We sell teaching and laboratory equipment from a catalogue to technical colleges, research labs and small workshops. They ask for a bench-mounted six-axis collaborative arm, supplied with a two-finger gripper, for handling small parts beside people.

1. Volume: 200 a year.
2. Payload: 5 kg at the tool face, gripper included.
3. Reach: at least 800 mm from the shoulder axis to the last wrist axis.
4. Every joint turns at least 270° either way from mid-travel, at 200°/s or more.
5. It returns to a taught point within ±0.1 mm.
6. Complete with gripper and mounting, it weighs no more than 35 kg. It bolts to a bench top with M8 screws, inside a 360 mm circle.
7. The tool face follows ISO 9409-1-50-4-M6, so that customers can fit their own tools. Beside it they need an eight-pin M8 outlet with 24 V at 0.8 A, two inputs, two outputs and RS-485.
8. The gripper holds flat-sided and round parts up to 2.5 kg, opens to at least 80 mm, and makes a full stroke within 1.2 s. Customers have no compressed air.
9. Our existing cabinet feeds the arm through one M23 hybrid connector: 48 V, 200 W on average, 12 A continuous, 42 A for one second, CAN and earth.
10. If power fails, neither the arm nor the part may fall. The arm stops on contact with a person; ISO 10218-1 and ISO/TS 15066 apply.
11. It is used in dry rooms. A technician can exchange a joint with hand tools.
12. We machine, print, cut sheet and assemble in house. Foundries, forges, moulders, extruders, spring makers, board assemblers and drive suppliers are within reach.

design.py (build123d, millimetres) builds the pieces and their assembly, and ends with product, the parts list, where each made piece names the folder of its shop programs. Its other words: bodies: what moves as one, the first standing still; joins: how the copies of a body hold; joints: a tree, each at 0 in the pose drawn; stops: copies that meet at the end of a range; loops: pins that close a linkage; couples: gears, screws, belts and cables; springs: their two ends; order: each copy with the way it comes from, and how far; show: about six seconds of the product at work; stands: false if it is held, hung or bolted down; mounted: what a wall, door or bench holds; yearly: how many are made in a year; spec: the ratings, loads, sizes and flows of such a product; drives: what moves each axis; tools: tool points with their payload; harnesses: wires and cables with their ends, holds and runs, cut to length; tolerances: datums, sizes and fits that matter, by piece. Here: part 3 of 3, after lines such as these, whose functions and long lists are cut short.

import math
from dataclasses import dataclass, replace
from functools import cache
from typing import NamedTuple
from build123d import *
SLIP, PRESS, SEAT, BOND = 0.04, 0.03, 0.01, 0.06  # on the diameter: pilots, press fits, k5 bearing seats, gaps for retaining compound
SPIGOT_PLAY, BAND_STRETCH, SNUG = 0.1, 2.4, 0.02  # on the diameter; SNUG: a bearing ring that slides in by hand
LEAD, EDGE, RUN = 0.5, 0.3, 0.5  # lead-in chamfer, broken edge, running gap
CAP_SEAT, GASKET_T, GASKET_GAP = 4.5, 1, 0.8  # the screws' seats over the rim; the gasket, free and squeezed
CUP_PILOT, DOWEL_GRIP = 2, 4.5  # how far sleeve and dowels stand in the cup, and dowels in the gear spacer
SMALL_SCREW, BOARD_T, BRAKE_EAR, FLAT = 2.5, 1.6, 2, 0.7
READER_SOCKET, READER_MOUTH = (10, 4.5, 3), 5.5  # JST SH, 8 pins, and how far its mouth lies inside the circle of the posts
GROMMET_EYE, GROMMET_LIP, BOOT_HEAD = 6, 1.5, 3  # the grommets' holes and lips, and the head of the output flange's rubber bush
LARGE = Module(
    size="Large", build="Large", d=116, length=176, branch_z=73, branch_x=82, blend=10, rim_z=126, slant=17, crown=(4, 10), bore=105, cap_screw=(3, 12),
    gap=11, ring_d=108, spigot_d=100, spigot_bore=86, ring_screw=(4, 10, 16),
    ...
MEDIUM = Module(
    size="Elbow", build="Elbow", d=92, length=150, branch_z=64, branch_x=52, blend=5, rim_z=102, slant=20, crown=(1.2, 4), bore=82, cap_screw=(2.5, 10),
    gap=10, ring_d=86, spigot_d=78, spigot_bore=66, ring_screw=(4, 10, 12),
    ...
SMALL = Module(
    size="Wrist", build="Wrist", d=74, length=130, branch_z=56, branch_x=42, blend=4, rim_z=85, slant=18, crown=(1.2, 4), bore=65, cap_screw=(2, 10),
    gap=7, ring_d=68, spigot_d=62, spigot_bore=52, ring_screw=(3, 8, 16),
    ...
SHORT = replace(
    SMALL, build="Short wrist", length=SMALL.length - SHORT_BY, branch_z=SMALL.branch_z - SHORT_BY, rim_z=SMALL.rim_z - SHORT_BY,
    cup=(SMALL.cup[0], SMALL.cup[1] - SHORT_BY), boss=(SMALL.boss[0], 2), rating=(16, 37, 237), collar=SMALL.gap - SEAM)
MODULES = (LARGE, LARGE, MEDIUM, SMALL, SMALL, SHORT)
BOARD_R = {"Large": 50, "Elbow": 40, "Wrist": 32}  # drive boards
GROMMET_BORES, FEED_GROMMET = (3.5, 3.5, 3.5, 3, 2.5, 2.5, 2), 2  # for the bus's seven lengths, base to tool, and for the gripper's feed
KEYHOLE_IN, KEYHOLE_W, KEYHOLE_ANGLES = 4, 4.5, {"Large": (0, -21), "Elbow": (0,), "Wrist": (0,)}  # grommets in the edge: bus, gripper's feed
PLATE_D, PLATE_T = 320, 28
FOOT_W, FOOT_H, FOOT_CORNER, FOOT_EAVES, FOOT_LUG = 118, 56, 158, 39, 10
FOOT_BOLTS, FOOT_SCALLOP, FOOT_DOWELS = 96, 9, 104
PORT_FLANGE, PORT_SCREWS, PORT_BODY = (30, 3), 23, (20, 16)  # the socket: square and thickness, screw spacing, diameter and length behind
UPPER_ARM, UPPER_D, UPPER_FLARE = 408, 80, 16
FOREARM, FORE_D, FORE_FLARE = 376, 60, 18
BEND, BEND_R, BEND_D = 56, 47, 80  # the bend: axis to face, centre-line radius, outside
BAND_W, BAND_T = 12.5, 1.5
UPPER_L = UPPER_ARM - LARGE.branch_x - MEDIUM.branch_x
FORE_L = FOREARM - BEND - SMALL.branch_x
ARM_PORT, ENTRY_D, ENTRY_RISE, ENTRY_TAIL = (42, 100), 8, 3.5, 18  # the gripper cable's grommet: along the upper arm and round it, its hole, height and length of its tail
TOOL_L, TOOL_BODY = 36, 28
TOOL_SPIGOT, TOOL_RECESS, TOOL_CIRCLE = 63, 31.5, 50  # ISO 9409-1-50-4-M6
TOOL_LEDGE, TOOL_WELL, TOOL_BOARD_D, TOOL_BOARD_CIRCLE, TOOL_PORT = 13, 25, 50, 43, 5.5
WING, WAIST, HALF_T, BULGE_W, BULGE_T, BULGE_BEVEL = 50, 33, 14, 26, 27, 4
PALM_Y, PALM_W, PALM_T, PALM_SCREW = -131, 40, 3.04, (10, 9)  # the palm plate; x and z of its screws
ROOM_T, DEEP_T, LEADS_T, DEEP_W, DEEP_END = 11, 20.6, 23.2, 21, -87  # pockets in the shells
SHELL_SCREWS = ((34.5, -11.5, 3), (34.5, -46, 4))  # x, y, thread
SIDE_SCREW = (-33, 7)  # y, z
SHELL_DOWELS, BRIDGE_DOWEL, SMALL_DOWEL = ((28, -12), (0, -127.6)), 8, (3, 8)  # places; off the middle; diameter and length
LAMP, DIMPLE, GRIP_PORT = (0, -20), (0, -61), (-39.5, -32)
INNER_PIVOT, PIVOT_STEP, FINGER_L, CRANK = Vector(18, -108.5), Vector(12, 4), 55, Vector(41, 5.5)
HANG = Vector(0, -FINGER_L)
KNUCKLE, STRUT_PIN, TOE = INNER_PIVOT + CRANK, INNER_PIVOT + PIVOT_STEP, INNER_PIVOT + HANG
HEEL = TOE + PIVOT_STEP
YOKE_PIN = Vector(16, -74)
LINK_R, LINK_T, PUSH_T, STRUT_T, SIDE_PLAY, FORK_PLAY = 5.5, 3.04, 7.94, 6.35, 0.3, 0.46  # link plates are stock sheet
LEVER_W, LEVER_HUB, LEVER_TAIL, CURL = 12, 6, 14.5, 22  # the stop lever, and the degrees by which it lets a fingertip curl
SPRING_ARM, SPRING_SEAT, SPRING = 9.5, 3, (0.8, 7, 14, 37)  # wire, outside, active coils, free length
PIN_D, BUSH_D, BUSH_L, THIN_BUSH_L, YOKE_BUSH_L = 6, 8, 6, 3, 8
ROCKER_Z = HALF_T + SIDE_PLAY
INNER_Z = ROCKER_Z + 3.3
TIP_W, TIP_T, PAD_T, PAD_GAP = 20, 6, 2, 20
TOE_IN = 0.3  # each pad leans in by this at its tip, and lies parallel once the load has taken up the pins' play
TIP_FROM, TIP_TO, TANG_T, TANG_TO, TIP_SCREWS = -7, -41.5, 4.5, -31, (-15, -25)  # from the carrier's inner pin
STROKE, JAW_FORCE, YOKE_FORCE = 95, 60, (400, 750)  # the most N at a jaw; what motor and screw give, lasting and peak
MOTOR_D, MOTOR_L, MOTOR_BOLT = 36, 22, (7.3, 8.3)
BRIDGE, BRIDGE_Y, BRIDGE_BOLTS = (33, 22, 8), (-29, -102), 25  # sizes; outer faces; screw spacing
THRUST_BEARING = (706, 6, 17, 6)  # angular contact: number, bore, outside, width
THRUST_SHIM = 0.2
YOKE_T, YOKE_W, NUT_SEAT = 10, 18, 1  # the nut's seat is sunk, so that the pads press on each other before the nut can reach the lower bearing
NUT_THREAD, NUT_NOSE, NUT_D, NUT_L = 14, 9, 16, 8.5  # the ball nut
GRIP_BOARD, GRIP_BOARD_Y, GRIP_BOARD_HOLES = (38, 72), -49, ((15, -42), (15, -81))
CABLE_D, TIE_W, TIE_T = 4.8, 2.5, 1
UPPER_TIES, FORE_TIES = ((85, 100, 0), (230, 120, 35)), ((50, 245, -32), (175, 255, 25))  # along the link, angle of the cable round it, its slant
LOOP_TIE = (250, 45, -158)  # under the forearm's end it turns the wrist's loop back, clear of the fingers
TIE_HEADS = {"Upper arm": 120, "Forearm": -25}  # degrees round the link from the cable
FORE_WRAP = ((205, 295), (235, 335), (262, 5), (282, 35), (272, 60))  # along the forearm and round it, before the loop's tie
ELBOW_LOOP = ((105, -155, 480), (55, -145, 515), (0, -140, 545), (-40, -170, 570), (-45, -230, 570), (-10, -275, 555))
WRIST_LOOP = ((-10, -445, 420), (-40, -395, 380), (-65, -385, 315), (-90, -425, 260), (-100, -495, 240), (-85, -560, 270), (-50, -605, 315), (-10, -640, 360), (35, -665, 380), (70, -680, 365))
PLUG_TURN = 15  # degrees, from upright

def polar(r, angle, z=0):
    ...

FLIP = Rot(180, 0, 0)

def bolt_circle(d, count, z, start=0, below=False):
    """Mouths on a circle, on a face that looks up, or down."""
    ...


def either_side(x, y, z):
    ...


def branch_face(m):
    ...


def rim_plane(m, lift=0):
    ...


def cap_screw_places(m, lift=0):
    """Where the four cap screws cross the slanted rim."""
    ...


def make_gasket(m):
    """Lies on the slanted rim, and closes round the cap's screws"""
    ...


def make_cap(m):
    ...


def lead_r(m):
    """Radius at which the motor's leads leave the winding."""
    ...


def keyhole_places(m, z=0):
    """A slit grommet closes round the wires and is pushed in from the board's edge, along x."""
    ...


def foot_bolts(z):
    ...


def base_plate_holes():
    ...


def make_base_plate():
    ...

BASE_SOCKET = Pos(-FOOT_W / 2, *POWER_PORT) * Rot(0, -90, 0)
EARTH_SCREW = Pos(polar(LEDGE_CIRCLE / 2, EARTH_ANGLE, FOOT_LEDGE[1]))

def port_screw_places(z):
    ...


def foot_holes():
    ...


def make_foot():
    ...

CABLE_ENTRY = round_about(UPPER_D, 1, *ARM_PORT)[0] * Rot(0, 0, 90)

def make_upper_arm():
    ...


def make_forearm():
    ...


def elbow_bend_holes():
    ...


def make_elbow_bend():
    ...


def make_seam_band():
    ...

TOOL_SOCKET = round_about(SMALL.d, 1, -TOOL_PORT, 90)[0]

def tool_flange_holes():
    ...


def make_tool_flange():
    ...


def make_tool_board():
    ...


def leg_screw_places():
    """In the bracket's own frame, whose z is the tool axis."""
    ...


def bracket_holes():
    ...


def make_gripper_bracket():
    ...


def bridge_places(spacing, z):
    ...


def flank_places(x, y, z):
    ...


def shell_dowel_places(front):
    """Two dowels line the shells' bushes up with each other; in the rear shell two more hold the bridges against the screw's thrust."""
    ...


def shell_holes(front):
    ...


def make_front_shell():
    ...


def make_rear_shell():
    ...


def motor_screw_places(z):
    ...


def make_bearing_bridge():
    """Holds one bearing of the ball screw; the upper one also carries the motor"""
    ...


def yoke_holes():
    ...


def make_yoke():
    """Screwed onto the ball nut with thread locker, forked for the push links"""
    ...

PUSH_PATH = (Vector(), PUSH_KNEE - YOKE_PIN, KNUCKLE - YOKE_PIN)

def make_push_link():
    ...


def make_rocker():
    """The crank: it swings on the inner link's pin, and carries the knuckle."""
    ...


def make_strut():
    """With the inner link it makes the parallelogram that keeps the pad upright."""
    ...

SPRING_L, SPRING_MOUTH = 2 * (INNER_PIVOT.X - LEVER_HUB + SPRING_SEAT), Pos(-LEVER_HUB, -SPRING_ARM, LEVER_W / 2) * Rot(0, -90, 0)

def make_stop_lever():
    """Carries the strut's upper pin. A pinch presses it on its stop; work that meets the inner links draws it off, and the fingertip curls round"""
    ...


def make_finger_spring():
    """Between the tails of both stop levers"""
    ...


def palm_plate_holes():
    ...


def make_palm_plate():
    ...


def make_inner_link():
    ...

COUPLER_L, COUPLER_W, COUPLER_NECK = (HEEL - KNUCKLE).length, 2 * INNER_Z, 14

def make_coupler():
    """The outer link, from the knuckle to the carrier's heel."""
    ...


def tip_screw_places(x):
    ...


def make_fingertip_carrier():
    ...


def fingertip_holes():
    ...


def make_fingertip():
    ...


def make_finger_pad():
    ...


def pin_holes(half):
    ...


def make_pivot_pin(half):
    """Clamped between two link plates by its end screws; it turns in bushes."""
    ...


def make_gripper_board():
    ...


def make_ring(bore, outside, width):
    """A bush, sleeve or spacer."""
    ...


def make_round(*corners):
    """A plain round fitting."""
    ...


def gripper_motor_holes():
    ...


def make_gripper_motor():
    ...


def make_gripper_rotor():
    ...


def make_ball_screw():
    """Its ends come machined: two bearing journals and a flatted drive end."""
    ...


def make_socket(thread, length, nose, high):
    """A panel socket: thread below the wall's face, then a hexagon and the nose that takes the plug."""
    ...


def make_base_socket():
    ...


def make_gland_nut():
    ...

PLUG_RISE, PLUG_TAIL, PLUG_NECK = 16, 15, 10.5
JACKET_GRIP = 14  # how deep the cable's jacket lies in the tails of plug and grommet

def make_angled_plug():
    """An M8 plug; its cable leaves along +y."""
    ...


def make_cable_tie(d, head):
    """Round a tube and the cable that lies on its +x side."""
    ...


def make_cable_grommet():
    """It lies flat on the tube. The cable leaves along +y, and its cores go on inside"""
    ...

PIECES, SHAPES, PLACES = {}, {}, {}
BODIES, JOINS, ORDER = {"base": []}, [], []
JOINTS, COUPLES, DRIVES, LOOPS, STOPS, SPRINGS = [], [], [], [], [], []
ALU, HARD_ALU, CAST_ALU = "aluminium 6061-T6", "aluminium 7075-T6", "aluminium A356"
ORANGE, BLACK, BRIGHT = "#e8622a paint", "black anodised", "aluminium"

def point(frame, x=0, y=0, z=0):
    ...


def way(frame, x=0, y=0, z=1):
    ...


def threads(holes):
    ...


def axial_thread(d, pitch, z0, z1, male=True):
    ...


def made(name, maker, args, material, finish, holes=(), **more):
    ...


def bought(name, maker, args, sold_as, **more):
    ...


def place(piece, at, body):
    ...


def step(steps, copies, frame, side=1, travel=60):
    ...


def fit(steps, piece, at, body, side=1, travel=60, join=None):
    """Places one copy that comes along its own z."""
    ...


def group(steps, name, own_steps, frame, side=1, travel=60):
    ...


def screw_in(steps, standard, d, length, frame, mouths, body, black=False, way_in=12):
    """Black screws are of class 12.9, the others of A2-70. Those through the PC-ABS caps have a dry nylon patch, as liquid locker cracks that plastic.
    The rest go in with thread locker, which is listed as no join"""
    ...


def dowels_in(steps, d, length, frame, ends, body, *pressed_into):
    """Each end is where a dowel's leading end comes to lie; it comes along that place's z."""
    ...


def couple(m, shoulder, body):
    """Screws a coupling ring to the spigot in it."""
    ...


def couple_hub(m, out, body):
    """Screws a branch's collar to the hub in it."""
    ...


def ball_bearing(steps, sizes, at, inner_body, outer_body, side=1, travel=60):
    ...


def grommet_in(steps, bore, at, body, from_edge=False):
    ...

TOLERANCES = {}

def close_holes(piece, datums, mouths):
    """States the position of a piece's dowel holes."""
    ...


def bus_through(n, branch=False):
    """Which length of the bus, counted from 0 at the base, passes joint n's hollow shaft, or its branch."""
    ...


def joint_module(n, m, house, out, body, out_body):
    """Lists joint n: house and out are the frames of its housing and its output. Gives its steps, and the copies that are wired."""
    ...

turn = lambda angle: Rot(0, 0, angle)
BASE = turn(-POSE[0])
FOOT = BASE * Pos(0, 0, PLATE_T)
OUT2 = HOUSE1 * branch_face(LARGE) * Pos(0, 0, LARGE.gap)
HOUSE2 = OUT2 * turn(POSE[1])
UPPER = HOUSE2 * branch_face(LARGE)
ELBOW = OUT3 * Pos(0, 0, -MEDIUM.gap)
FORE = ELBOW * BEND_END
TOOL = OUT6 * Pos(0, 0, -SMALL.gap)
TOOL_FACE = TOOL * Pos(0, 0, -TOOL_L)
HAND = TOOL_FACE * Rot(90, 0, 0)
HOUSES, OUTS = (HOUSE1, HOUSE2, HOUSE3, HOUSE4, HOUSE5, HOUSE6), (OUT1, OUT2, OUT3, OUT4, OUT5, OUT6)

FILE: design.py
HOUSE_BODIES = ("shoulder", "upper arm", "upper arm", "forearm", "wrist 1", "wrist 2")
OUT_BODIES = ("base", "shoulder", "forearm", "wrist 1", "wrist 2", "tool")
WIRED = {}  # for each joint: the copies that are wired, and those that hold its wires
ANCHORS = {}  # the earth screw, and the two grommets of the gripper's feed


def mount_joint(n):
    """Builds joint n aside, and couples it to the arm: J1 and J2 by their output, the others by their branch.
    The tail of the bus is led through the open branch as the two come together, and goes into the board's edge above the housing's rim."""
    m, house, out = MODULES[n - 1], HOUSES[n - 1], OUTS[n - 1]
    steps, WIRED[n] = joint_module(n, m, house, out, HOUSE_BODIES[n - 1], OUT_BODIES[n - 1])
    shoulder, side, body = (out * Pos(0, 0, -m.gap), 1, OUT_BODIES[n - 1]) if n <= 2 else (house * branch_face(m), -1, HOUSE_BODIES[n - 1])
    group(ORDER, f"J{n} module", steps, shoulder, side)
    if m.collar:
        couple_hub(m, OUTS[n - 2], body)
    else:
        couple(m, shoulder, body)


def grip_bus(n):
    m = MODULES[n - 1]
    WIRED[n]["edge"] = grommet_in(ORDER, GROMMET_BORES[bus_through(n, True)], HOUSES[n - 1] * keyhole_places(m, m.board_z)[0], HOUSE_BODIES[n - 1], True)


def socket(steps, name, pins, length, pitch, at, body, plugged_in=True):
    """IEC 61076-2-104, male. It comes with crimped leads, whose housing goes on once it is screwed in."""
    used = axial_thread(8, pitch, 0, -length) + axial_thread(8, 1, 3, 8) * plugged_in
    sold_as = f"M8 panel socket, {pins} pins, male, with leads"
    return fit(steps, bought(name, make_socket, (8, length, 8, 8), sold_as, material="brass C360", finish="nickel", threads=used), at, body, travel=30)

def list_arm():
    plate = fit(ORDER, made("Base plate", make_base_plate, (), ALU, BLACK, base_plate_holes()), BASE, "base")
    dowels_in(ORDER, 6, 16, FOOT, bolt_circle(FOOT_DOWELS, 2, -8, 90), "base", plate)
    fit(ORDER, made("Foot", make_foot, (), ALU, BRIGHT, foot_holes()), FOOT, "base")
    for piece, z in (("Base plate", PLATE_T), ("Foot", 0)):
        close_holes(piece, [[FOOT_DOWELS / 2, 0, z]], bolt_circle(FOOT_DOWELS, 2, z, 90, below=not z))
    screw_in(ORDER, "ISO4762", 8, 25, FOOT, foot_bolts(FOOT_LUG), "base")
    ANCHORS["earth"] = screw_in(ORDER, "ISO4762", 4, 6, FOOT, [EARTH_SCREW], "base")
    mount_joint(1)

    # the tails of bus and earth hang out of the port, and their crimped contacts are pushed into the socket before it is screwed on
    port, plug = FOOT * BASE_SOCKET, "M23 hybrid cable plug, 48 V 28 A"
    fit(ORDER, bought("Base socket", make_base_socket, (), "M23 hybrid flange socket, 48 V 28 A, with crimp contacts", material="brass C360", finish="nickel", threads=axial_thread(23, 1, 4, 24)), port, "base", travel=30)
    screw_in(ORDER, "ISO4762", 3, 8, port, port_screw_places(PORT_FLANGE[1]), "base")
    ring = ((23, 8), (26, 8, -1), (26, 38), (20, 38), (20, 24), (23, 24))
    shell = ((0, 24), (20, 24), (20, 38), (25, 38), (28, 46), (28, 70, -1), (20, 70), (20, 82), (0, 82))
    inlet = [bought("Base plug ring", make_round, ring, plug, material="aluminium", finish="nickel", threads=axial_thread(23, 1, 8, 24, male=False)),
             bought("Base plug", make_round, shell, plug, material="aluminium", finish="#b01c34 paint"), bought("Base plug nut", make_gland_nut, (), plug, material="aluminium", finish="nickel")]
    step(ORDER, [place(name, port, "base") for name in inlet], port)

    mount_joint(2)
    grip_bus(1)
    grip_bus(2)
    band = place(made("Seam band", make_seam_band, (), "rubber EPDM", "black rubber"), OUT2 * Pos(0, 0, -RUN - BAND_W), "shoulder")
    ORDER.append({"put": [band], "in_place": "opened"})
    JOINS.append([band, "Large housing-1", "press"])  # it is stretched on by hand
    steps = []
    link = fit(steps, made("Upper arm", make_upper_arm, (), ALU, BRIGHT), UPPER, "upper arm")
    entry = bought("Cable grommet", make_cable_grommet, (), "right-angle strain relief grommet, moulded on the gripper's cable", material="TPU", finish="black rubber")
    ANCHORS["entry"] = fit(steps, entry, UPPER * CABLE_ENTRY, "upper arm", travel=20, join=(link, "press"))
    group(ORDER, "upper arm", steps, UPPER)
    couple(LARGE, UPPER, "upper arm")
    ANCHORS["feed"] = grommet_in(ORDER, FEED_GROMMET, HOUSE2 * keyhole_places(LARGE, LARGE.board_z)[1], "upper arm", True)
    mount_joint(3)
    grip_bus(3)
    fit(ORDER, made("Elbow bend", make_elbow_bend, (), CAST_ALU, BRIGHT, elbow_bend_holes()), ELBOW, "forearm", -1)
    couple(MEDIUM, ELBOW, "forearm")
    fit(ORDER, made("Forearm", make_forearm, (), ALU, BRIGHT), FORE, "forearm")
    couple(MEDIUM, FORE, "forearm")
    for n in (4, 5, 6):
        mount_joint(n)
        grip_bus(n)

    steps = []
    fit(steps, made("Tool flange", make_tool_flange, (), ALU, BRIGHT, tool_flange_holes()), TOOL, "tool")
    fit(steps, made("Tool board", make_tool_board, (), "FR4", "green plastic"), TOOL * Pos(0, 0, -TOOL_LEDGE), "tool")
    screw_in(steps, "ISO4762", SMALL_SCREW, 6, TOOL, bolt_circle(TOOL_BOARD_CIRCLE, 2, BOARD_T - TOOL_LEDGE), "tool")
    socket(steps, "Tool socket", 8, 7, 1, TOOL * TOOL_SOCKET, "tool", plugged_in=False)
    group(ORDER, "tool flange", steps, TOOL, -1)
    couple(SMALL, TOOL, "tool")

    for m, house, body in zip(MODULES, HOUSES, HOUSE_BODIES):
        s = SMALL if m is SHORT else m
        step(ORDER, [place(made(f"{s.size} cap gasket", make_gasket, (s,), "silicone", "black rubber"), house * rim_plane(m).location, body)], house, travel=70)
        fit(ORDER, made(f"{s.size} cap", make_cap, (s,), "PC-ABS", "#0c0c0e plastic"), house * Pos(0, 0, m.length - s.length), body)
        screw_in(ORDER, "ISO4762", *m.cap_screw, house, cap_screw_places(m, CAP_SEAT), body, way_in=70)


def yoke_height(opening):
    """Of the yoke's pins, when the pads stand parallel and their tips this far apart."""
    reach = PIVOT_STEP + HANG.rotate(Axis.Z, math.degrees(math.asin(((opening - PAD_GAP) / 2 + TOE_IN) / FINGER_L)))  # from the inner pivot to the heel
    corner = math.acos((CRANK.length ** 2 + reach.length ** 2 - COUPLER_L ** 2) / (2 * CRANK.length * reach.length))
    knuckle = INNER_PIVOT + reach.normalized().rotate(Axis.Z, math.degrees(corner)) * CRANK.length
    return knuckle.Y + math.sqrt(PUSH_PATH[2].length ** 2 - (knuckle.X - YOKE_PIN.X) ** 2)


def yoke_travel(opening):
    return round(yoke_height(opening) - YOKE_PIN.Y, 2)


def yoke_limit(opening):
    """The links' leverage grows by more than half as the fingers open, so the gripper's board limits the motor's current by the opening."""
    return min(YOKE_FORCE[1], round(JAW_FORCE / (yoke_height(opening + 0.5) - yoke_height(opening - 0.5))))


ON_STOPS = {"right curl": 0, "left curl": 0}  # where the spring keeps the stop levers until work meets the inner links


def list_gripper():
    steps = []
    bracket = fit(steps, made("Gripper bracket", make_gripper_bracket, (), ALU, BRIGHT), TOOL_FACE, "tool")
    dowels_in(steps, 6, 10, TOOL_FACE, [Pos(0, TOOL_CIRCLE / 2, -4.5)], "tool", bracket)
    close_holes("Tool flange", [[TOOL_CIRCLE / 2, 0, -TOOL_L], [TOOL_RECESS / 2, 0, 3 - TOOL_L]], tool_flange_holes()[1].mouths)
    close_holes("Gripper bracket", [[TOOL_CIRCLE / 2, 0, 0], [(TOOL_RECESS - SPIGOT_PLAY) / 2, 0, 1]], bracket_holes()[1].mouths)
    group(ORDER, "gripper bracket", steps, TOOL_FACE, -1)
    screw_in(ORDER, "ISO10642", 6, 12, TOOL_FACE, bracket_holes()[0].mouths, "tool")

    sides = {"right": HAND, "left": HAND * Rot(0, 180, 0)}
    at = lambda frame, spot, z=0: frame * Pos(spot.X, spot.Y, z)
    bush, thin_bush, small_bush, strut_bush = (
        bought(f"Bush {d}x{d + 2}x{length}", make_ring, (d + play, d + 2 + PRESS, length), f"sintered bronze bush {d} x {d + 2} x {length}", material="sintered bronze", finish="bronze")
        for d, length, play in ((PIN_D, BUSH_L, 0), (PIN_D, THIN_BUSH_L, 0), (4, YOKE_BUSH_L, SLIP), (4, BUSH_L, SLIP)))

    # the drive: motor, ball screw between two bridges, yoke and push links
    drive, top, bottom = [], TOOL_FACE * Pos(0, 0, BRIDGE_Y[0]) * FLIP, TOOL_FACE * Pos(0, 0, BRIDGE_Y[1]) * turn(180)
    yoke_at, steel = TOOL_FACE * Pos(0, 0, YOKE_PIN.Y), {"material": "bearing steel 100Cr6", "finish": "steel"}
    unit = "ball screw 8 x 1 with nut, machined ends"
    screw = place(bought("Ball screw", make_ball_screw, (), unit, **steel), top, "gripper rotor")
    nut_shape = ((8.1, NUT_NOSE), (NUT_THREAD, NUT_NOSE), (NUT_THREAD, 0), (NUT_D, 0), (NUT_D, -NUT_L), (8.1, -NUT_L))
    nut = place(bought("Ball nut", make_round, nut_shape, unit, threads=axial_thread(NUT_THREAD, 1, 0, NUT_NOSE), **steel), yoke_at * Pos(0, 0, NUT_SEAT - YOKE_T / 2), "yoke")
    step(drive, [screw, nut], top)
    yoke = fit(drive, made("Yoke", make_yoke, (), HARD_ALU, BRIGHT, yoke_holes()), yoke_at * FLIP, "yoke", side=-1, travel=80)
    for name, side in sides.items():
        steps, body = [], f"{name} push link"
        link = fit(steps, made("Push link", make_push_link, (), ALU, BRIGHT), at(side, YOKE_PIN, -PUSH_T / 2), body)
        fit(steps, small_bush, at(side, YOKE_PIN, -YOKE_BUSH_L / 2), body, join=(link, "press"))
        fit(steps, bush, at(side, KNUCKLE, -BUSH_L / 2), body, join=(link, "press"))
        group(drive, body, steps, side * Rot(0, 90, 0))
        dowels_in(drive, 4, YOKE_W, side, [at(Pos(), YOKE_PIN, -YOKE_W / 2)], "yoke", yoke)
    seat, seat_z = THRUST_BEARING[2], BRIDGE[2] - THRUST_BEARING[3]
    shim = bought(f"Bearing shim {seat}", make_round, ((seat - 3, 0), (seat - 0.1, 0), (seat - 0.1, -THRUST_SHIM), (seat - 3, -THRUST_SHIM)),
                  f"bearing shim {seat} x {THRUST_SHIM}, chosen to preload the pair", material="steel", finish="steel")
    for frame in (top, bottom):
        rings = ball_bearing(drive, THRUST_BEARING, frame * Pos(0, 0, seat_z), "gripper rotor", "tool", -1)
        fit(drive, shim, frame * Pos(0, 0, seat_z), "tool", -1)
        fit(drive, made("Bearing bridge", make_bearing_bridge, (), ALU, BRIGHT), frame, "tool", -1, join=(rings[1], "press"))
        JOINS.append([rings[0], screw, "press"])
    unit = "flat brushless motor 36 mm, 24 V 20 W, hollow shaft, with Hall sensors and holding brake"
    motor = [place(bought("Gripper motor", make_gripper_motor, (), unit, material="steel", finish="blackened steel", grams=85, threads=threads(gripper_motor_holes())), top, "tool"),
             place(bought("Gripper rotor", make_gripper_rotor, (), unit, material="steel", finish="steel", grams=35), top, "gripper rotor")]
    step(drive, motor, top, -1)
    JOINS.append([motor[1], screw, "glue"])
    screw_in(drive, "ISO4762", SMALL_SCREW, 12, top, motor_screw_places(BRIDGE[2]), "tool")

    # the body
    hand, lid = [], []
    for steps, name, maker, side in ((hand, "Rear shell", make_rear_shell, sides["left"]), (lid, "Front shell", make_front_shell, HAND)):
        shell = fit(steps, made(name, maker, (), ALU, BLACK, shell_holes(side is HAND)), side, "tool")
        for p in either_side(INNER_PIVOT.X, INNER_PIVOT.Y, HALF_T - BUSH_L):
            fit(steps, bush, side * p, "tool", join=(shell, "press"))
    dowels_in(hand, *SMALL_DOWEL, sides["left"], [p * Pos(0, 0, -DOWEL_GRIP) for p in shell_dowel_places(False)], "tool", "Rear shell-1")
    for piece, front in (("Front shell", True), ("Rear shell", False)):
        close_holes(piece, [[WING - 1, -30, 0]], shell_dowel_places(front)[:2])
    group(hand, "gripper drive", drive, HAND)
    screw_in(hand, "ISO4762", 3, 25, HAND, bridge_places(BRIDGE_BOLTS, ROOM_T - 3.2), "tool", black=True)
    for name, side in sides.items():
        steps, own, lever_body, strut_body = [], [], f"{name} curl", f"{name} strut"
        lever = fit(steps, made("Stop lever", make_stop_lever, (), HARD_ALU, BRIGHT), at(side, INNER_PIVOT, -LEVER_W / 2), lever_body)
        fit(steps, bush, at(side, INNER_PIVOT, -BUSH_L / 2), lever_body, join=(lever, "press"))
        strut = fit(own, made("Strut", make_strut, (), ALU, BRIGHT), at(side, STRUT_PIN, -STRUT_T / 2), strut_body)
        for piece, spot in ((strut_bush, STRUT_PIN), (bush, HEEL)):
            fit(own, piece, at(side, spot, -BUSH_L / 2), strut_body, join=(strut, "press"))
        group(steps, strut_body, own, side * Rot(0, 90, 0))
        dowels_in(steps, 4, LEVER_W, side, [at(Pos(), STRUT_PIN, -LEVER_W / 2)], lever_body, lever)
        group(hand, f"{name} stop lever", steps, HAND)
        STOPS.extend({"joint": lever_body, "at": angle, "between": [lever, "Rear shell-1"]} for angle in (0, -CURL))
    seats = [[f"{name} curl", point(side, SPRING_L / 2, INNER_PIVOT.Y - SPRING_ARM)] for name, side in sides.items()]
    spring = place(made("Finger spring", make_finger_spring, (), "spring steel", "steel"), HAND * Pos(-SPRING_L / 2, INNER_PIVOT.Y - SPRING_ARM) * Rot(0, 90, 0), "tool")
    step(hand, [spring], HAND)
    SPRINGS.append({"copy": spring, "from": seats[0], "to": seats[1]})
    lens = ((0, LEADS_T), (5 + 3 * PRESS, LEADS_T, -EDGE), (5 + 3 * PRESS, BULGE_T), (5.8, BULGE_T), (5.8, BULGE_T + 1, 0.8), (0, BULGE_T + 1))
    fit(lid, bought("Light pipe", make_round, lens, "press-in light pipe 5 mm", material="PC", finish="#2a62ff plastic"), HAND * Pos(*LAMP), "tool", join=(shell, "press"))
    fit(lid, made("Gripper board", make_gripper_board, (), "FR4", "green plastic"), GRIP_BOARD_AT, "tool")
    screw_in(lid, "ISO4762", 2, 4, HAND, [p * FLIP for x, y in GRIP_BOARD_HOLES for p in either_side(x, y, DEEP_T - BOARD_T)], "tool")
    socket(lid, "Gripper socket", 4, 5, 0.5, GRIP_SOCKET, "tool")
    group(hand, "gripper front", lid, HAND)
    for x, y, d in SHELL_SCREWS:
        screw_in(hand, "ISO7380", d, 20, HAND, either_side(x, y, HALF_T), "tool")
    for side in sides.values():  # they blank the threads for accessories
        screw_in(hand, "ISO4026", 3, 4, side, flank_places(WING, *SIDE_SCREW), "tool")
    palm = HAND * Pos(0, PALM_Y) * Rot(90, 0, 0)
    fit(hand, made("Palm plate", make_palm_plate, (), ALU, BRIGHT), palm, "tool")
    screw_in(hand, "ISO10642", 3, 8, palm, palm_plate_holes()[0].mouths, "tool")

    # the fingers
    JOINTS.append({"name": "grip", "type": "slide", "on": "tool", "moves": "yoke", "at": point(yoke_at), "axis": way(yoke_at), "range": [yoke_travel(0), yoke_travel(STROKE)], "after": ON_STOPS})
    JOINTS.append({"name": "gripper rotor", "type": "hinge", "on": "tool", "moves": "gripper rotor", "at": point(top), "axis": way(yoke_at)})
    COUPLES.append({"follows": "gripper rotor", "drive": "grip", "ratio": -360, "between": [screw, nut], "unit": True})
    DRIVES.append({"joint": "grip", "by": motor, "rated": YOKE_FORCE[0], "peak": YOKE_FORCE[1], "speed": 38, "brake": True,
                   "force_limit": [[yoke_travel(opening), yoke_limit(opening)] for opening in range(0, STROKE + 1, STROKE // 5)]})
    STOPS.append({"joint": "grip", "at": yoke_travel(0), "between": ["Finger pad-1", "Finger pad-2"]})
    short_pin = made("Short pivot pin", make_pivot_pin, (ROCKER_Z,), "stainless steel 303", "stainless steel", pin_holes(ROCKER_Z))
    long_pin = made("Long pivot pin", make_pivot_pin, (INNER_Z,), "stainless steel 303", "stainless steel", pin_holes(INNER_Z))
    spacer = bought("Pin spacer", make_ring, (6.2, 10, 6), "aluminium spacer 6.2 x 10 x 6", material=ALU, finish=BRIGHT)
    for name, side in sides.items():
        rocker, outer, inner, tip, push, lever, strut = (f"{name} {link}" for link in ("rocker", "coupler", "inner link", "fingertip", "push link", "curl", "strut"))
        steps, tip_at = [], at(side, TOE, -TIP_W / 2)
        carrier = fit(steps, made("Fingertip carrier", make_fingertip_carrier, (), ALU, BRIGHT), tip_at, tip)
        for spot in (TOE, HEEL):
            for face in (Pos(), FLIP):
                fit(steps, bush, at(side, spot) * face * Pos(0, 0, TIP_W / 2 - BUSH_L), tip, join=(carrier, "press"))
        finger = place(made("Fingertip", make_fingertip, (), ALU, BRIGHT, fingertip_holes()), tip_at, tip)
        step(steps, [finger], side * Rot(0, -90, 0))
        screw_in(steps, "ISO10642", 3, 10, tip_at, tip_screw_places(TANG_T), tip)
        lean = turn(-math.degrees(math.atan(TOE_IN / (TIP_FROM - TIP_TO))))
        fit(steps, made("Finger pad", make_finger_pad, (), "rubber NBR", "black rubber"),
            tip_at * Pos(-TIP_T - TOE_IN / 2, (TIP_FROM + TIP_TO) / 2, TIP_W / 2) * lean * Rot(0, -90, 0), tip, join=(finger, "glue"))

        own, slope = [], math.degrees(math.atan2((HEEL - KNUCKLE).Y, (HEEL - KNUCKLE).X))
        coupler = fit(own, made("Coupler", make_coupler, (), ALU, BLACK), at(side, KNUCKLE, -COUPLER_W / 2) * turn(slope), outer)
        for face in (Pos(), FLIP):
            fit(own, thin_bush, at(side, KNUCKLE) * face * Pos(0, 0, HALF_T - THIN_BUSH_L), outer, join=(coupler, "press"))
        group(hand, outer, own, side * Rot(0, 90, 0))
        step(hand, [place(spacer, at(side, KNUCKLE) * face * Pos(0, 0, PUSH_T / 2 + 0.13), rocker) for face in (Pos(), FLIP)], side * Rot(0, 90, 0))
        fit(hand, short_pin, at(side, KNUCKLE), rocker)
        group(hand, tip, steps, side * Rot(90, 0, 0))
        for spot, body in ((HEEL, outer), (TOE, inner), (INNER_PIVOT, inner)):
            fit(hand, long_pin, at(side, spot), body)
        for face, flip in ((1, Pos()), (-1, FLIP)):
            own, plate_z = [], lambda z: z if face > 0 else -z - LINK_T
            ends = lambda spots, z: [Pos(s.X, s.Y) * flip * Pos(0, 0, z) for s in spots]
            plate = fit(own, made("Rocker", make_rocker, (), ALU, BLACK), at(side, INNER_PIVOT, plate_z(ROCKER_Z)), rocker)
            fit(own, thin_bush, at(side, INNER_PIVOT, plate_z(ROCKER_Z)), rocker, join=(plate, "press"))
            group(hand, f"bushed {plate}", own, side, face)
            screw_in(hand, "ISO7380", 4, 8, side, ends((KNUCKLE,), ROCKER_Z + LINK_T), rocker)
            screw_in(hand, "ISO7380", 4, 5, side, ends((HEEL,), INNER_Z), outer)
            fit(hand, made("Inner link", make_inner_link, (), ALU, BLACK), at(side, INNER_PIVOT, plate_z(INNER_Z)), inner, face)
            screw_in(hand, "ISO7380", 4, 8, side, ends((INNER_PIVOT, TOE), INNER_Z + LINK_T), inner)
        for on, moves, spot in (("tool", rocker, INNER_PIVOT), ("tool", inner, INNER_PIVOT), ("tool", lever, INNER_PIVOT), ("yoke", push, YOKE_PIN),
                                (rocker, outer, KNUCKLE), (inner, tip, TOE), (lever, strut, STRUT_PIN)):
            sprung = {"range": [-CURL, 0], "after": {"grip": yoke_travel(STROKE / 2)} | {other: 0 for other in ON_STOPS if other != lever}} if moves == lever else {}
            JOINTS.append({"name": moves, "type": "hinge", "on": on, "moves": moves, "at": point(at(side, spot)), "axis": way(side), **sprung})
        LOOPS.extend({"between": pair, "at": point(at(side, spot)), "axis": way(side)} for pair, spot in (([push, rocker], KNUCKLE), ([outer, tip], HEEL), ([outer, strut], HEEL)))
    group(ORDER, "gripper", hand, TOOL_FACE, -1, 30)
    screw_in(ORDER, "ISO10642", 3, 10, TOOL_FACE, leg_screw_places(), "tool")


GRIP_BOARD_AT = HAND * Pos(0, GRIP_BOARD_Y, DEEP_T) * Rot(0, 180, 0)
GRIP_SOCKET = HAND * Pos(*GRIP_PORT, HALF_T)
list_arm()
list_gripper()

# ---------------------------------------------------------------- wiring
# Rails   +48 V, 12 A without end and 42 A (2 kW) for a second: from the cabinet, over a slow 12 A fuse and two contactors, through the base socket,
#         then from board to board with the twisted CAN pair. Each thinner wire lies behind its own fuse: slow 8 A on the elbow's board,
#         slow 6.3 A on each wrist board, 1 A for the tool board and 0.5 A for each brake.
#         +12 V, 1 A, for the gate drivers, and +3.3 V, 0.15 A, for logic and encoders: made on each drive board, behind a diode and a hold-up capacitor.
#         +24 V, from converters of 3.5 A with coils of 3 A: on the tool board for the tool socket, 1 A. The gripper's drive can take more, 1.1 A and 1.5 A at its peak,
#         so it has a cable of its own, from J2's board. Each outlet lies behind a fast fuse: 1.25 A for the tool socket, 2 A for the gripper.
#         Earth: from the base socket to the foot, and on through the preloaded roller bearings; the cabinet ties GND to it.
# Stop    Category 1: at the button the drives brake to rest and hold until the brakes have closed; 0.5 s after it the cabinet's safety relay drops
#         both contactors, which put the braking resistor across the arm's rail. The chopper, at 54 V, is on the arm's side too.
#         If the rail falls under 37 V, each brake's second switch opens, whatever the firmware does, and a 35 V clamp ends the coil's current: it closes in 20 ms.
#         The hold-up capacitor keeps gates, logic and encoders alive for longer than that, and the lower transistors brake the motor meanwhile; then +12 V shuts off.
# Bus     Fine-stranded PTFE wire. CAN is a twisted pair from plug to plug. Each pole of the power is two wires, crimped in one twin ferrule, as thin wire
#         bears more twist; the tool's four wires are a twisted star quad with CAN on one diagonal. Only the straight length in a hollow shaft moves:
#                     free mm   degrees a metre at a full turn   its power wires bear
#           J1, J2      158                 2270                        2550
#           J3          131                 2740                        2990
#           J4, J5      112                 3200                        3440
#           J6           98                 3650                        3950
# Joints  motor: the board's three half bridges, over "Jn motor"; brake: two low-side switches in series, over "Jn brake";
#         both encoders: its SPI, over "Jn encoders".
# Gripper motor, Hall sensors and brake: the gripper board, over "Gripper motor"; fed over "Gripper feed", "Gripper cable" and "Gripper inlet".
BUS_NETS, GRIPPER_NETS = ("+48V", "GND", "CANH", "CANL"), ("+24V", "GND", "A", "B")
BRAKE_NETS, FUSED_BUS, TOOL_BUS = ("BRAKE_48V", "BRAKE"), "FUSED_48V", "TOOL_48V"
ENCODER_NETS = ("+3V3", "GND", "SCK", "MISO", "MOSI", "CS_MOTOR", "CS_OUTPUT", "READY")
TOOL_NETS = ("A", "B", "IN2", "IN1", "+24V", "OUT2", "OUT1", "GND")
GRIP_MOTOR_NETS = ("U", "V", "W", "+3V3", "GND", "HALL1", "HALL2", "HALL3", "+24V", "BRAKE")
M8_PINS, M8_COLOURS = (1, 3, 2, 4), ("brown", "blue", "white", "black")  # IEC 61076-2-104
COLOURS = ("white", "brown", "green", "yellow", "grey", "pink", "blue", "red", "black", "violet")  # DIN 47100
BUS_WIRES = (("AWG20", 12), ("AWG20", 11), ("AWG20", 9), ("AWG22", 7), ("AWG24", 5.7), ("AWG24", 2.7), ("AWG26", 0.6))  # size of a wire, amps of a pole: base to tool
GRIPPER_AMPS, GRIP_MOTOR_AMPS, TOOL_AMPS = (1.1, 1.5), 0.95, 1  # the gripper's lasting and peak current, its motor's, the tool socket's
MOTOR_WIRES = {"Large": ("AWG16", 13.5, 3.1), "Elbow": ("AWG20", 6.2, 2.4), "Wrist": ("AWG22", 2.5, 2.4)}  # size, amps, pitch
FREE = {  # free lengths between ends and holds
    "Large motor": [62], "Large brake": [44], "Large encoders": [30],
    "Elbow motor": [61], "Elbow brake": [45], "Elbow encoders": [27],
    "Wrist motor": [49], "Wrist brake": [42], "Wrist encoders": [25],
    "Earth": [120], "Bus 1 power": [145, 165, 24], "Bus 1 CAN": [150, 164, 25], "Bus 2 power": [18, 117, 165, 24], "Bus 2 CAN": [18, 117, 162, 25],
    "Bus 3 power": [18, 461, 32], "Bus 3 CAN": [18, 461, 11], "Bus 4 power": [17, 138, 450, 30], "Bus 4 CAN": [22, 138, 450, 11],
    "Bus 5 power": [11, 119, 70, 30], "Bus 5 CAN": [22, 119, 70, 11], "Bus 6 power": [11, 119, 70, 30], "Bus 6 CAN": [22, 120, 70, 11],
    "Bus 7": [21, 105, 90], "Tool outlet": [28], "Gripper feed": [32, 155],
    "Gripper inlet": [40], "Gripper motor": [68], "Gripper cable": [12, 27, 148, 440, 130, 170, 720, 12],
}
IN_LINKS = {2: 1, 3: 2}  # length of the bus: its stretch in the upper arm or the forearm
HARNESSES = []


def plugged(board, ref, **more):
    return {"board": board, "ref": ref, **more}


def end_on(copy, by, frame, at, out, row=(1, 0, 0), **more):
    return {"on": copy, "by": by, "at": point(frame, *at), "out": way(frame, *out), "row": way(frame, *row), **more}


def socket_back(copy, frame, depth, circle, pins, count, by="lead"):
    """Where the leads leave a round socket."""
    cups = {str(k): point(frame * Pos(polar(circle / 2, (k - 1) * 360 / count, -depth))) for k in pins}
    return {**end_on(copy, by, frame, (0, 0, -depth), (0, 0, -1), pins=cups), "at": [round(sum(v) / len(cups), 3) for v in zip(*cups.values())]}


def led(frame, *spots):
    return [point(frame, *s) for s in spots]


def runs(stops, lengths, cover, braided):
    """The stretches between the named ends and holds, each with its free length and the points that it is led by."""
    named = [k for k, stop in enumerate(stops) if isinstance(stop, str)]
    covers = ["braid" if k == braided else cover for k in range(len(lengths))]
    return [{"via": [stops[a], length, *stops[a + 1:b + 1]], **({"cover": over} if over else {})} for a, b, length, over in zip(named, named[1:], lengths, covers)]


def harness(name, after, route, nets, size, colours=COLOURS, amps=0.1, like=None, pins=(None, None), cover=None, braided=None):
    """The route lists its first end, its points and holds, and its last end. One stretch may be braided."""
    holds = {f"h{k}": stop for k, stop in enumerate(route[:-1]) if k and isinstance(stop, dict)}
    stops = ["a", *(f"h{k}" if f"h{k}" in holds else stop for k, stop in enumerate(route[1:-1], 1)), "b"]
    cores = list(zip(nets, *(p or range(1, len(nets) + 1) for p in pins), colours))
    wires = [[net, f"a.{a}", f"b.{b}", f"{size} {colour}", amps] for net, a, b, colour in cores]
    HARNESSES.append({"name": name, "after": after, "ends": {"a": route[0], "b": route[-1]}, "holds": holds, "runs": runs(stops, FREE[like or name], cover, braided), "wires": wires})


def wire_joint(n):
    m, house, unit = MODULES[n - 1], HOUSES[n - 1], WIRED[n]
    rim, top, board, after = max(BOARD_R[m.size] - 2, m.ear_r + 7), m.board_z + BOARD_T, unit["board"], unit["last"]
    size, amps, pitch = MOTOR_WIRES[m.size]
    leads = end_on(unit["stator"], "lead", house, (0, lead_r(m), m.stack_z + m.motor[3] + 3), (0, 0, 1), pitch=pitch)
    harness(f"J{n} motor", after, [leads, *led(house, (0, rim, m.reader_z), (0, rim, top - 1)), plugged(board, "J5")],
            "UVW", size + " silicone", ("red", "yellow", "blue"), amps, m.size + " motor")
    leads = end_on(unit["brake"], "lead", house, (0, -m.brake[0] / 2, m.brake_z + m.brake[1] - 4), (0, -1, 0), pitch=1.3)
    harness(f"J{n} brake", after, [leads, *led(house, (-4, 1 - rim, m.reader_z - 3), (-6, 1 - rim, top)), plugged(board, "J6")],
            BRAKE_NETS, "AWG26 silicone", ("red", "black"), 0.15, m.size + " brake")
    mouth_z = m.reader_z + BOARD_T + READER_SOCKET[2] / 2
    mouth = end_on(unit["reader"], "JST SH 8", house, (0, READER_MOUTH - m.ear_r, mouth_z), (0, -1, 0))
    harness(f"J{n} encoders", after, [mouth, *led(house, (1, 2 - rim, mouth_z + 1), (2, -rim, top - 2)), plugged(board, "J7")], ENCODER_NETS, "AWG30 PTFE", like=m.size + " encoders")


def gripped(copy, frame, z=0):
    return {"by": copy, "at": point(frame, z=z), "along": way(frame), "after": copy}


def service_loop(eye):
    """Over a grommet that stands close before its terminal."""
    return led(eye, (2, 7, 7), (-2, 9, 11), (-1, 2, 11))


def through_shaft(n, can):
    """From joint n's board, through its grommet and hollow shaft, to the bush in its output flange."""
    m, house, unit = MODULES[n - 1], HOUSES[n - 1], WIRED[n]
    end = plugged(unit["board"], "J4" if can else "J2", out=way(house, 1, 0, 0), fitted_in_place=can)
    return [end, gripped(unit["grommet"], house, m.board_z + BOARD_T / 2), gripped(unit["boot"], house, -m.web - BOOT_HEAD / 2)]


def through_branch(n, can):
    """From joint n's board, through the grommet in its edge and past the motor, into its branch."""
    m, house, unit, y = MODULES[n - 1], HOUSES[n - 1], WIRED[n], -2 if can else 2
    down = led(house, (BOARD_R[m.size] - KEYHOLE_IN + 1, y, m.brake_z + 8), (m.support_d / 2 + 3, y, m.shield_z), (m.support_d / 2 + 5, y, m.branch_z + m.d / 6))
    eye = house * keyhole_places(m, m.board_z)[0]
    loop = [] if can or m is LARGE else service_loop(eye)
    return [plugged(unit["board"], "J3" if can else "J1", after=unit["edge"]), *loop, gripped(unit["edge"], eye, BOARD_T / 2), *down]


def bus_route(k, can):
    """Length k of the bus, and the copy after which it is laid. It is in its joint before the next link is slid over its tail."""
    if k == 0:
        inlet = socket_back("Base socket-1", FOOT * BASE_SOCKET, PORT_BODY[1], 10, (3, 4) if can else (1, 2), 5, "crimp")
        return [inlet, *led(FOOT, (-10, -24, 22 - 8 * can), (22, -8, 20 - 8 * can), (12, 10, 28), (0, 0, 46)), *through_shaft(1, can)[::-1]], WIRED[1]["last"]
    if k == 1:
        return through_branch(1, can) + through_shaft(2, can)[::-1], WIRED[2]["last"]
    if k == 2:
        return through_branch(2, can) + led(UPPER, (0, -4 * can, LARGE.gap), (0, -4 * can, UPPER_L - MEDIUM.gap)) + through_branch(3, can)[::-1], WIRED[2]["last"]
    forearm = led(ELBOW, (12, 0, -40), (BEND, 0, -BEND)) + led(FORE, (0, 0, FORE_L - SMALL.gap))
    return through_shaft(k, can) + forearm * (k == 3) + through_branch(k + 1, can)[::-1], WIRED[k]["last"]


def wire_bus():
    route = [socket_back("Base socket-1", FOOT * BASE_SOCKET, PORT_BODY[1], 10, (5,), 5, "crimp"), *led(FOOT, (-22, -2, 34), (-14, 18, 22), (-4, -6, 12)),
             end_on(ANCHORS["earth"], "ring M4", FOOT * EARTH_SCREW, (0, 0, 0), (-0.6, 0.8, 0), (0, 0, 1))]
    harness("Earth", ANCHORS["earth"], route, ("PE",), "AWG16 silicone", ("green-yellow",), 0, pins=((5,), None))
    for k, (size, amps) in enumerate(BUS_WIRES[:-1]):
        (route, after), plus, twins = bus_route(k, False), "+48V" if k < 3 else f"{FUSED_BUS}>+48V", (1, 1, 2, 2)
        harness(f"Bus {k + 1} CAN", after, bus_route(k, True)[0], BUS_NETS[2:], "AWG26 PTFE flex", ("white", "blue"), 0.05, pins=(None if k else (3, 4), None), cover="twisted")
        harness(f"Bus {k + 1} power", after, route, (plus, plus, "GND", "GND"), size + " PTFE flex", ("red", "red", "black", "black"), amps / 2, pins=(twins, twins), braided=IN_LINKS.get(k))
    size, amps = BUS_WIRES[-1]  # its slack lets it be plugged in before the tool flange is seated
    route = [*through_shaft(6, True), *led(TOOL, (-6, 4, -4), (-16, 5, -3), (-20, -4, -2), (-14, -9, -2), (-2, -4, -2), (5, 0, -4), (0, 2, -6), (-5, -6, -8)), plugged("Tool board-1", "J1")]
    harness("Bus 7", WIRED[6]["last"], route, (f"{TOOL_BUS}>+48V", *BUS_NETS[1:]), size + " PTFE flex", ("red", "black", "white", "blue"), amps, pins=((3, 4, 1, 2), None), cover="twisted")
    route = [plugged("Tool board-1", "J2", fitted_in_place=True), *led(TOOL, (-8, 19, -3)), socket_back("Tool socket-1", TOOL * TOOL_SOCKET, 7, 4, range(1, 9), 8)]
    harness("Tool outlet", "Tool socket-1", route, TOOL_NETS, "AWG28 PTFE", amps=TOOL_AMPS)

def wire_gripper():
    """Supply and RS-485 run as a twisted star quad all the way, with A and B on one diagonal."""
    down = led(HOUSE2, (45, -15, LARGE.brake_z + 6), (51, -14, LARGE.shield_z), (LARGE.branch_x, -12, LARGE.branch_z + 5))
    eye, entry = HOUSE2 * keyhole_places(LARGE, LARGE.board_z)[1], ANCHORS["entry"]
    route = [plugged(WIRED[2]["board"], "J8", fitted_in_place=True, after=ANCHORS["feed"]), *service_loop(eye), gripped(ANCHORS["feed"], eye, BOARD_T / 2),
             *down, socket_back(entry, UPPER * CABLE_ENTRY, 7, 3.4, M8_PINS, 4)]
    harness("Gripper feed", entry, route, GRIPPER_NETS, "AWG24 PTFE", M8_COLOURS, GRIPPER_AMPS[0], pins=(None, M8_PINS), cover="twisted")
    route = [plugged("Gripper board-1", "J1", fitted_in_place=True), *led(HAND, (-18, -35, 12), (-28, -33, 1)), socket_back("Gripper socket-1", GRIP_SOCKET, 5, 3.4, M8_PINS, 4)]
    harness("Gripper inlet", "Gripper socket-1", route, GRIPPER_NETS, "AWG24 PTFE", M8_COLOURS, GRIPPER_AMPS[0], pins=(None, M8_PINS), cover="twisted")
    leads = end_on("Gripper motor-1", "lead", HAND, (MOTOR_D / 2, BRIDGE_Y[0] + 4, 0), (1, 0, 0), (0, 0, 1), pitch=0.8)
    harness("Gripper motor", "@gripper drive", [leads, *led(HAND, (27, -30, 3), (18, -35, 11), (10, -36, 15)), plugged("Gripper board-1", "J2")], GRIP_MOTOR_NETS, "AWG28 PTFE", amps=GRIP_MOTOR_AMPS)

    # The cable outside is a star quad of stranded wire in a thin shrunk-on elastomer jacket, which bends and twists more easily than a filled cable.
    # Its cores are spliced to the feed inside the moulded grommet. It runs up the back of the upper arm, is tied to both links, and ends in an angled plug.
    # Its loops at the elbow and under the wrist are long enough for whole turns of the joints that they cross.
    frame, unit, ties = GRIP_SOCKET * turn(PLUG_TURN), "M8 angled plug, 4 pins, female", []
    nut = bought("Angled plug nut", make_round, ((5.8, 8), (8, 8), (8, 3), (10, 3, -EDGE), (10, PLUG_NECK, -EDGE), (5.8, PLUG_NECK)), unit,
                 material="brass C360", finish="nickel", threads=axial_thread(8, 1, 3, 8, False))
    plug = place(bought("Angled plug", make_angled_plug, (), unit, material="PA6-GF30", finish="black plastic"), frame, "tool")
    step(ORDER, [plug, place(nut, frame, "tool")], frame, travel=20)
    plug_tail, entry_tail = frame * Pos(0, PLUG_TAIL, PLUG_RISE) * Rot(-90, 0, 0), UPPER * CABLE_ENTRY * Pos(0, ENTRY_TAIL, ENTRY_RISE) * Rot(-90, 0, 0)
    at_gripper = [gripped(plug, plug_tail, -2), end_on("Gripper socket-1", "M8 4", plug_tail, (0, 0, -JACKET_GRIP), (0, 0, 1), drawn=plug)]
    at_arm = [end_on(entry, "mould", entry_tail, (0, 0, -JACKET_GRIP), (0, 0, 1)), {**gripped(entry, entry_tail, -2), "after": plug}]
    for link, frame, d, places in (("Upper arm", UPPER, UPPER_D, UPPER_TIES), ("Forearm", FORE, FORE_D, (*FORE_TIES, LOOP_TIE))):
        for z, angle, slant in places:
            at = frame * Pos(0, 0, z) * turn(angle)
            tie = place(bought(link + " cable tie", make_cable_tie, (d, TIE_HEADS[link]), "cable tie 2.5 x 300", material="PA6", finish="black plastic", flexible=True), at, link.lower())
            ORDER.append({"put": [tie], "in_place": "tied"})
            JOINS.append([tie, link + "-1", "tie"])
            ties.append({"by": tie, "at": point(at, (d + CABLE_D) / 2), "along": way(at * Rot(-slant, 0, 0))})
    wrap = led(FORE, *(polar(FORE_D / 2 + CABLE_D, angle, z) for z, angle in FORE_WRAP))
    route = [*at_arm, *ties[:2], *led(Pos(), *ELBOW_LOOP), *ties[2:4], *wrap, ties[4], *led(Pos(), *WRIST_LOOP), *at_gripper]
    harness("Gripper cable", plug, route, GRIPPER_NETS, "AWG20", M8_COLOURS, GRIPPER_AMPS[0], pins=(M8_PINS, M8_PINS), cover="shrink")


for joint in WIRED:
    wire_joint(joint)
wire_bus()
wire_gripper()


def copies(piece):
    maker, args = SHAPES[piece]
    shape = maker(*args)
    return [at * shape for at in PLACES[piece]]


if __name__ == "__main__":
    assembly = Compound(children=[
        *copies("Base plate"),  # Base plate
        *copies("Dowel 6x16"),  # Dowel 6x16
        *copies("Foot"),  # Foot
        *copies("Cap screw M8x25"),  # Cap screw M8x25
        *copies("Cap screw M4x6"),  # Cap screw M4x6
        *copies("Large gear spacer"),  # Large gear spacer
        *copies("Dowel 4x24"),  # Dowel 4x24
        *copies("Diamond pin 4x24"),  # Diamond pin 4x24
        *copies("Large roller bearing inner ring"),  # Large roller bearing inner ring
        *copies("Large roller bearing outer ring"),  # Large roller bearing outer ring
        *copies("Centring sleeve 20"),  # Centring sleeve 20
        *copies("Large flexspline"),  # Large flexspline
        *copies("Cap screw M6x12 black"),  # Cap screw M6x12 black
        *copies("Large circular spline"),  # Large circular spline
        *copies("Dowel 4x20"),  # Dowel 4x20
        *copies("Large stator support"),  # Large stator support
        *copies("Large rotor shaft"),  # Large rotor shaft
        *copies("Bearing 6806 inner ring"),  # Bearing 6806 inner ring
        *copies("Bearing 6806 outer ring"),  # Bearing 6806 outer ring
        *copies("Large rotor"),  # Large rotor
        *copies("Bearing 6805 inner ring"),  # Bearing 6805 inner ring
        *copies("Bearing 6805 outer ring"),  # Bearing 6805 outer ring
        *copies("Large rotor seal"),  # Large rotor seal
        *copies("Large wave generator"),  # Large wave generator
        *copies("Cap screw M4x25 black"),  # Cap screw M4x25 black
        *copies("Large stator"),  # Large stator
        *copies("Wave spring 37"),  # Wave spring 37
        *copies("Large end shield"),  # Large end shield
        *copies("Cap screw M2.5x10"),  # Cap screw M2.5x10
        *copies("Large brake"),  # Large brake
        *copies("Large brake disc"),  # Large brake disc
        *copies("Post M2.5x25"),  # Post M2.5x25
        *copies("Large motor encoder ring"),  # Large motor encoder ring
        *copies("Set screw M2x3 black"),  # Set screw M2x3 black
        *copies("Large housing"),  # Large housing
        *copies("Cap screw M4x30 black"),  # Cap screw M4x30 black
        *copies("Large lip seal"),  # Large lip seal
        *copies("Large output flange"),  # Large output flange
        *copies("Large hollow shaft"),  # Large hollow shaft
        *copies("O-ring 17x1.8"),  # O-ring 17x1.8
        *copies("Cap screw M5x35 black"),  # Cap screw M5x35 black
        *copies("Large output encoder ring"),  # Large output encoder ring
        *copies("Large shaft liner"),  # Large shaft liner
        *copies("Large encoder reader"),  # Large encoder reader
        *copies("Large bearing carrier"),  # Large bearing carrier
        *copies("Bearing 6704 inner ring"),  # Bearing 6704 inner ring
        *copies("Bearing 6704 outer ring"),  # Bearing 6704 outer ring
        *copies("Cap screw M2.5x8"),  # Cap screw M2.5x8
        *copies("Heat bridge"),  # Heat bridge
        *copies("Cap screw M3x25 black"),  # Cap screw M3x25 black
        *copies("Gap pad"),  # Gap pad
        *copies("Post M2.5x40"),  # Post M2.5x40
        *copies("Arm drive board"),  # Arm drive board
        *copies("Cap screw M2.5x6"),  # Cap screw M2.5x6
        *copies("Grommet 3.5x6"),  # Grommet 3.5x6
        *copies("Cable bush 3.5x15"),  # Cable bush 3.5x15
        *copies("Locating screw M3x8"),  # Locating screw M3x8
        *copies("Button screw M4x10"),  # Button screw M4x10
        *copies("Base socket"),  # Base socket
        *copies("Cap screw M3x8"),  # Cap screw M3x8
        *copies("Base plug ring"),  # Base plug ring
        *copies("Base plug"),  # Base plug
        *copies("Base plug nut"),  # Base plug nut
        *copies("Seam band"),  # Seam band
        *copies("Upper arm"),  # Upper arm
        *copies("Cable grommet"),  # Cable grommet
        *copies("Grommet 2x6"),  # Grommet 2x6
        *copies("Elbow gear spacer"),  # Elbow gear spacer
        *copies("Dowel 3x20"),  # Dowel 3x20
        *copies("Diamond pin 3x20"),  # Diamond pin 3x20
        *copies("Elbow roller bearing inner ring"),  # Elbow roller bearing inner ring
        *copies("Elbow roller bearing outer ring"),  # Elbow roller bearing outer ring
        *copies("Centring sleeve 16"),  # Centring sleeve 16
        *copies("Elbow flexspline"),  # Elbow flexspline
        *copies("Cap screw M5x10 black"),  # Cap screw M5x10 black
        *copies("Elbow circular spline"),  # Elbow circular spline
        *copies("Dowel 3x16"),  # Dowel 3x16
        *copies("Elbow stator support"),  # Elbow stator support
        *copies("Elbow rotor shaft"),  # Elbow rotor shaft
        *copies("Elbow rotor"),  # Elbow rotor
        *copies("Bearing 6804 inner ring"),  # Bearing 6804 inner ring
        *copies("Bearing 6804 outer ring"),  # Bearing 6804 outer ring
        *copies("Elbow rotor seal"),  # Elbow rotor seal
        *copies("Elbow wave generator"),  # Elbow wave generator
        *copies("Cap screw M3x20 black"),  # Cap screw M3x20 black
        *copies("Elbow stator"),  # Elbow stator
        *copies("Wave spring 32"),  # Wave spring 32
        *copies("Elbow end shield"),  # Elbow end shield
        *copies("Elbow brake"),  # Elbow brake
        *copies("Elbow brake disc"),  # Elbow brake disc
        *copies("Elbow motor encoder ring"),  # Elbow motor encoder ring
        *copies("Elbow housing"),  # Elbow housing
        *copies("Elbow lip seal"),  # Elbow lip seal
        *copies("Elbow output flange"),  # Elbow output flange
        *copies("Elbow hollow shaft"),  # Elbow hollow shaft
        *copies("O-ring 12x2.4"),  # O-ring 12x2.4
        *copies("Cap screw M4x20 black"),  # Cap screw M4x20 black
        *copies("Elbow output encoder ring"),  # Elbow output encoder ring
        *copies("Elbow shaft liner"),  # Elbow shaft liner
        *copies("Elbow encoder reader"),  # Elbow encoder reader
        *copies("Elbow bearing carrier"),  # Elbow bearing carrier
        *copies("Bearing 6702 inner ring"),  # Bearing 6702 inner ring
        *copies("Bearing 6702 outer ring"),  # Bearing 6702 outer ring
        *copies("Elbow drive board"),  # Elbow drive board
        *copies("Grommet 3x6"),  # Grommet 3x6
        *copies("Cable bush 3x10"),  # Cable bush 3x10
        *copies("Elbow bend"),  # Elbow bend
        *copies("Forearm"),  # Forearm
        *copies("Wrist gear spacer"),  # Wrist gear spacer
        *copies("Wrist roller bearing inner ring"),  # Wrist roller bearing inner ring
        *copies("Wrist roller bearing outer ring"),  # Wrist roller bearing outer ring
        *copies("Centring sleeve 12"),  # Centring sleeve 12
        *copies("Wrist flexspline"),  # Wrist flexspline
        *copies("Wrist circular spline"),  # Wrist circular spline
        *copies("Wrist stator support"),  # Wrist stator support
        *copies("Wrist rotor shaft"),  # Wrist rotor shaft
        *copies("Wrist rotor"),  # Wrist rotor
        *copies("Bearing 6802 inner ring"),  # Bearing 6802 inner ring
        *copies("Bearing 6802 outer ring"),  # Bearing 6802 outer ring
        *copies("Wrist rotor seal"),  # Wrist rotor seal
        *copies("Wrist wave generator"),  # Wrist wave generator
        *copies("Wrist stator"),  # Wrist stator
        *copies("Wave spring 24"),  # Wave spring 24
        *copies("Wrist end shield"),  # Wrist end shield
        *copies("Wrist brake"),  # Wrist brake
        *copies("Wrist brake disc"),  # Wrist brake disc
        *copies("Post M2.5x18"),  # Post M2.5x18
        *copies("Wrist motor encoder ring"),  # Wrist motor encoder ring
        *copies("Wrist housing"),  # Wrist housing
        *copies("Wrist lip seal"),  # Wrist lip seal
        *copies("Wrist output flange"),  # Wrist output flange
        *copies("Wrist hollow shaft"),  # Wrist hollow shaft
        *copies("O-ring 10x1.2"),  # O-ring 10x1.2
        *copies("Wrist output encoder ring"),  # Wrist output encoder ring
        *copies("Wrist shaft liner"),  # Wrist shaft liner
        *copies("Wrist encoder reader"),  # Wrist encoder reader
        *copies("Wrist bearing carrier"),  # Wrist bearing carrier
        *copies("Bearing 6701 inner ring"),  # Bearing 6701 inner ring
        *copies("Bearing 6701 outer ring"),  # Bearing 6701 outer ring
        *copies("Post M2.5x30"),  # Post M2.5x30
        *copies("Wrist drive board"),  # Wrist drive board
        *copies("Grommet 2.5x6"),  # Grommet 2.5x6
        *copies("Cable bush 2.5x8"),  # Cable bush 2.5x8
        *copies("Button screw M3x8"),  # Button screw M3x8
        *copies("Wrist output hub"),  # Wrist output hub
        *copies("Short wrist gear spacer"),  # Short wrist gear spacer
        *copies("Short wrist flexspline"),  # Short wrist flexspline
        *copies("Low cap screw M5x10 black"),  # Low cap screw M5x10 black
        *copies("Short wrist housing"),  # Short wrist housing
        *copies("Short wrist hollow shaft"),  # Short wrist hollow shaft
        *copies("Short wrist shaft liner"),  # Short wrist shaft liner
        *copies("Cable bush 2x8"),  # Cable bush 2x8
        *copies("Countersunk screw M3x10"),  # Countersunk screw M3x10
        *copies("Tool flange"),  # Tool flange
        *copies("Tool board"),  # Tool board
        *copies("Tool socket"),  # Tool socket
        *copies("Large cap gasket"),  # Large cap gasket
        *copies("Large cap"),  # Large cap
        *copies("Cap screw M3x12"),  # Cap screw M3x12
        *copies("Elbow cap gasket"),  # Elbow cap gasket
        *copies("Elbow cap"),  # Elbow cap
        *copies("Wrist cap gasket"),  # Wrist cap gasket
        *copies("Wrist cap"),  # Wrist cap
        *copies("Cap screw M2x10"),  # Cap screw M2x10
        *copies("Gripper bracket"),  # Gripper bracket
        *copies("Dowel 6x10"),  # Dowel 6x10
        *copies("Countersunk screw M6x12"),  # Countersunk screw M6x12
        *copies("Ball screw"),  # Ball screw
        *copies("Ball nut"),  # Ball nut
        *copies("Yoke"),  # Yoke
        *copies("Push link"),  # Push link
        *copies("Bush 4x6x8"),  # Bush 4x6x8
        *copies("Bush 6x8x6"),  # Bush 6x8x6
        *copies("Dowel 4x18"),  # Dowel 4x18
        *copies("Bearing 706 inner ring"),  # Bearing 706 inner ring
        *copies("Bearing 706 outer ring"),  # Bearing 706 outer ring
        *copies("Bearing shim 17"),  # Bearing shim 17
        *copies("Bearing bridge"),  # Bearing bridge
        *copies("Gripper motor"),  # Gripper motor
        *copies("Gripper rotor"),  # Gripper rotor
        *copies("Cap screw M2.5x12"),  # Cap screw M2.5x12
        *copies("Rear shell"),  # Rear shell
        *copies("Front shell"),  # Front shell
        *copies("Dowel 3x8"),  # Dowel 3x8
        *copies("Stop lever"),  # Stop lever
        *copies("Strut"),  # Strut
        *copies("Bush 4x6x6"),  # Bush 4x6x6
        *copies("Dowel 4x12"),  # Dowel 4x12
        *copies("Finger spring"),  # Finger spring
        *copies("Light pipe"),  # Light pipe
        *copies("Gripper board"),  # Gripper board
        *copies("Cap screw M2x4"),  # Cap screw M2x4
        *copies("Gripper socket"),  # Gripper socket
        *copies("Button screw M3x20"),  # Button screw M3x20
        *copies("Button screw M4x20"),  # Button screw M4x20
        *copies("Locating screw M3x4"),  # Locating screw M3x4
        *copies("Palm plate"),  # Palm plate
        *copies("Countersunk screw M3x8"),  # Countersunk screw M3x8
        *copies("Fingertip carrier"),  # Fingertip carrier
        *copies("Fingertip"),  # Fingertip
        *copies("Finger pad"),  # Finger pad
        *copies("Coupler"),  # Coupler
        *copies("Bush 6x8x3"),  # Bush 6x8x3
        *copies("Pin spacer"),  # Pin spacer
        *copies("Short pivot pin"),  # Short pivot pin
        *copies("Long pivot pin"),  # Long pivot pin
        *copies("Rocker"),  # Rocker
        *copies("Button screw M4x8"),  # Button screw M4x8
        *copies("Button screw M4x5"),  # Button screw M4x5
        *copies("Inner link"),  # Inner link
        *copies("Angled plug"),  # Angled plug
        *copies("Angled plug nut"),  # Angled plug nut
        *copies("Upper arm cable tie"),  # Upper arm cable tie
        *copies("Forearm cable tie"),  # Forearm cable tie
    ])

product = {
    "name": "Six-axis collaborative arm with two-finger gripper",
    "yearly": 200,
    "pieces": PIECES,
    "bodies": BODIES,
    "joins": JOINS,
    "joints": JOINTS,
    "loops": LOOPS,
    "couples": COUPLES,
    "drives": DRIVES,
    "stops": STOPS,
    "springs": SPRINGS,
    "tools": [{"on": "Tool flange-1", "at": point(TOOL_FACE), "payload_kg": 5}],
    "harnesses": HARNESSES,
    "tolerances": TOLERANCES,
    "order": ORDER,
    "show": [
        {"move": {"grip": yoke_travel(STROKE), **ON_STOPS, "J1": -20, "J2": -8, "J3": 4, "J4": -4}, "seconds": 1},
        {"move": {"J2": 4, "J3": 5, "J4": 9, "J6": 35}, "seconds": 0.9},
        {"move": {"grip": yoke_travel(40), **ON_STOPS}, "seconds": 0.6},
        {"move": {"J1": 25, "J2": -32, "J3": -5, "J4": 10, "J5": 50, "J6": -60}, "seconds": 1.4},
        {"move": {"J1": 75, "J2": -6, "J3": 24, "J4": 18, "J5": 0, "J6": -145}, "seconds": 1.3},
        {"move": {"grip": yoke_travel(STROKE), **ON_STOPS}, "seconds": 0.6},
        {"move": {"grip": 0, **ON_STOPS, "J1": 0, "J2": 0, "J3": 0, "J4": 0, "J6": 0}, "seconds": 1.3},
    ],
    "stands": False,
    "mounted": ["Base plate-1"],
    "spec": {"grams": 31000, "volts": 48, "watts": 200, "mates": [["Tool flange-1", "PCD 50"]]},
}
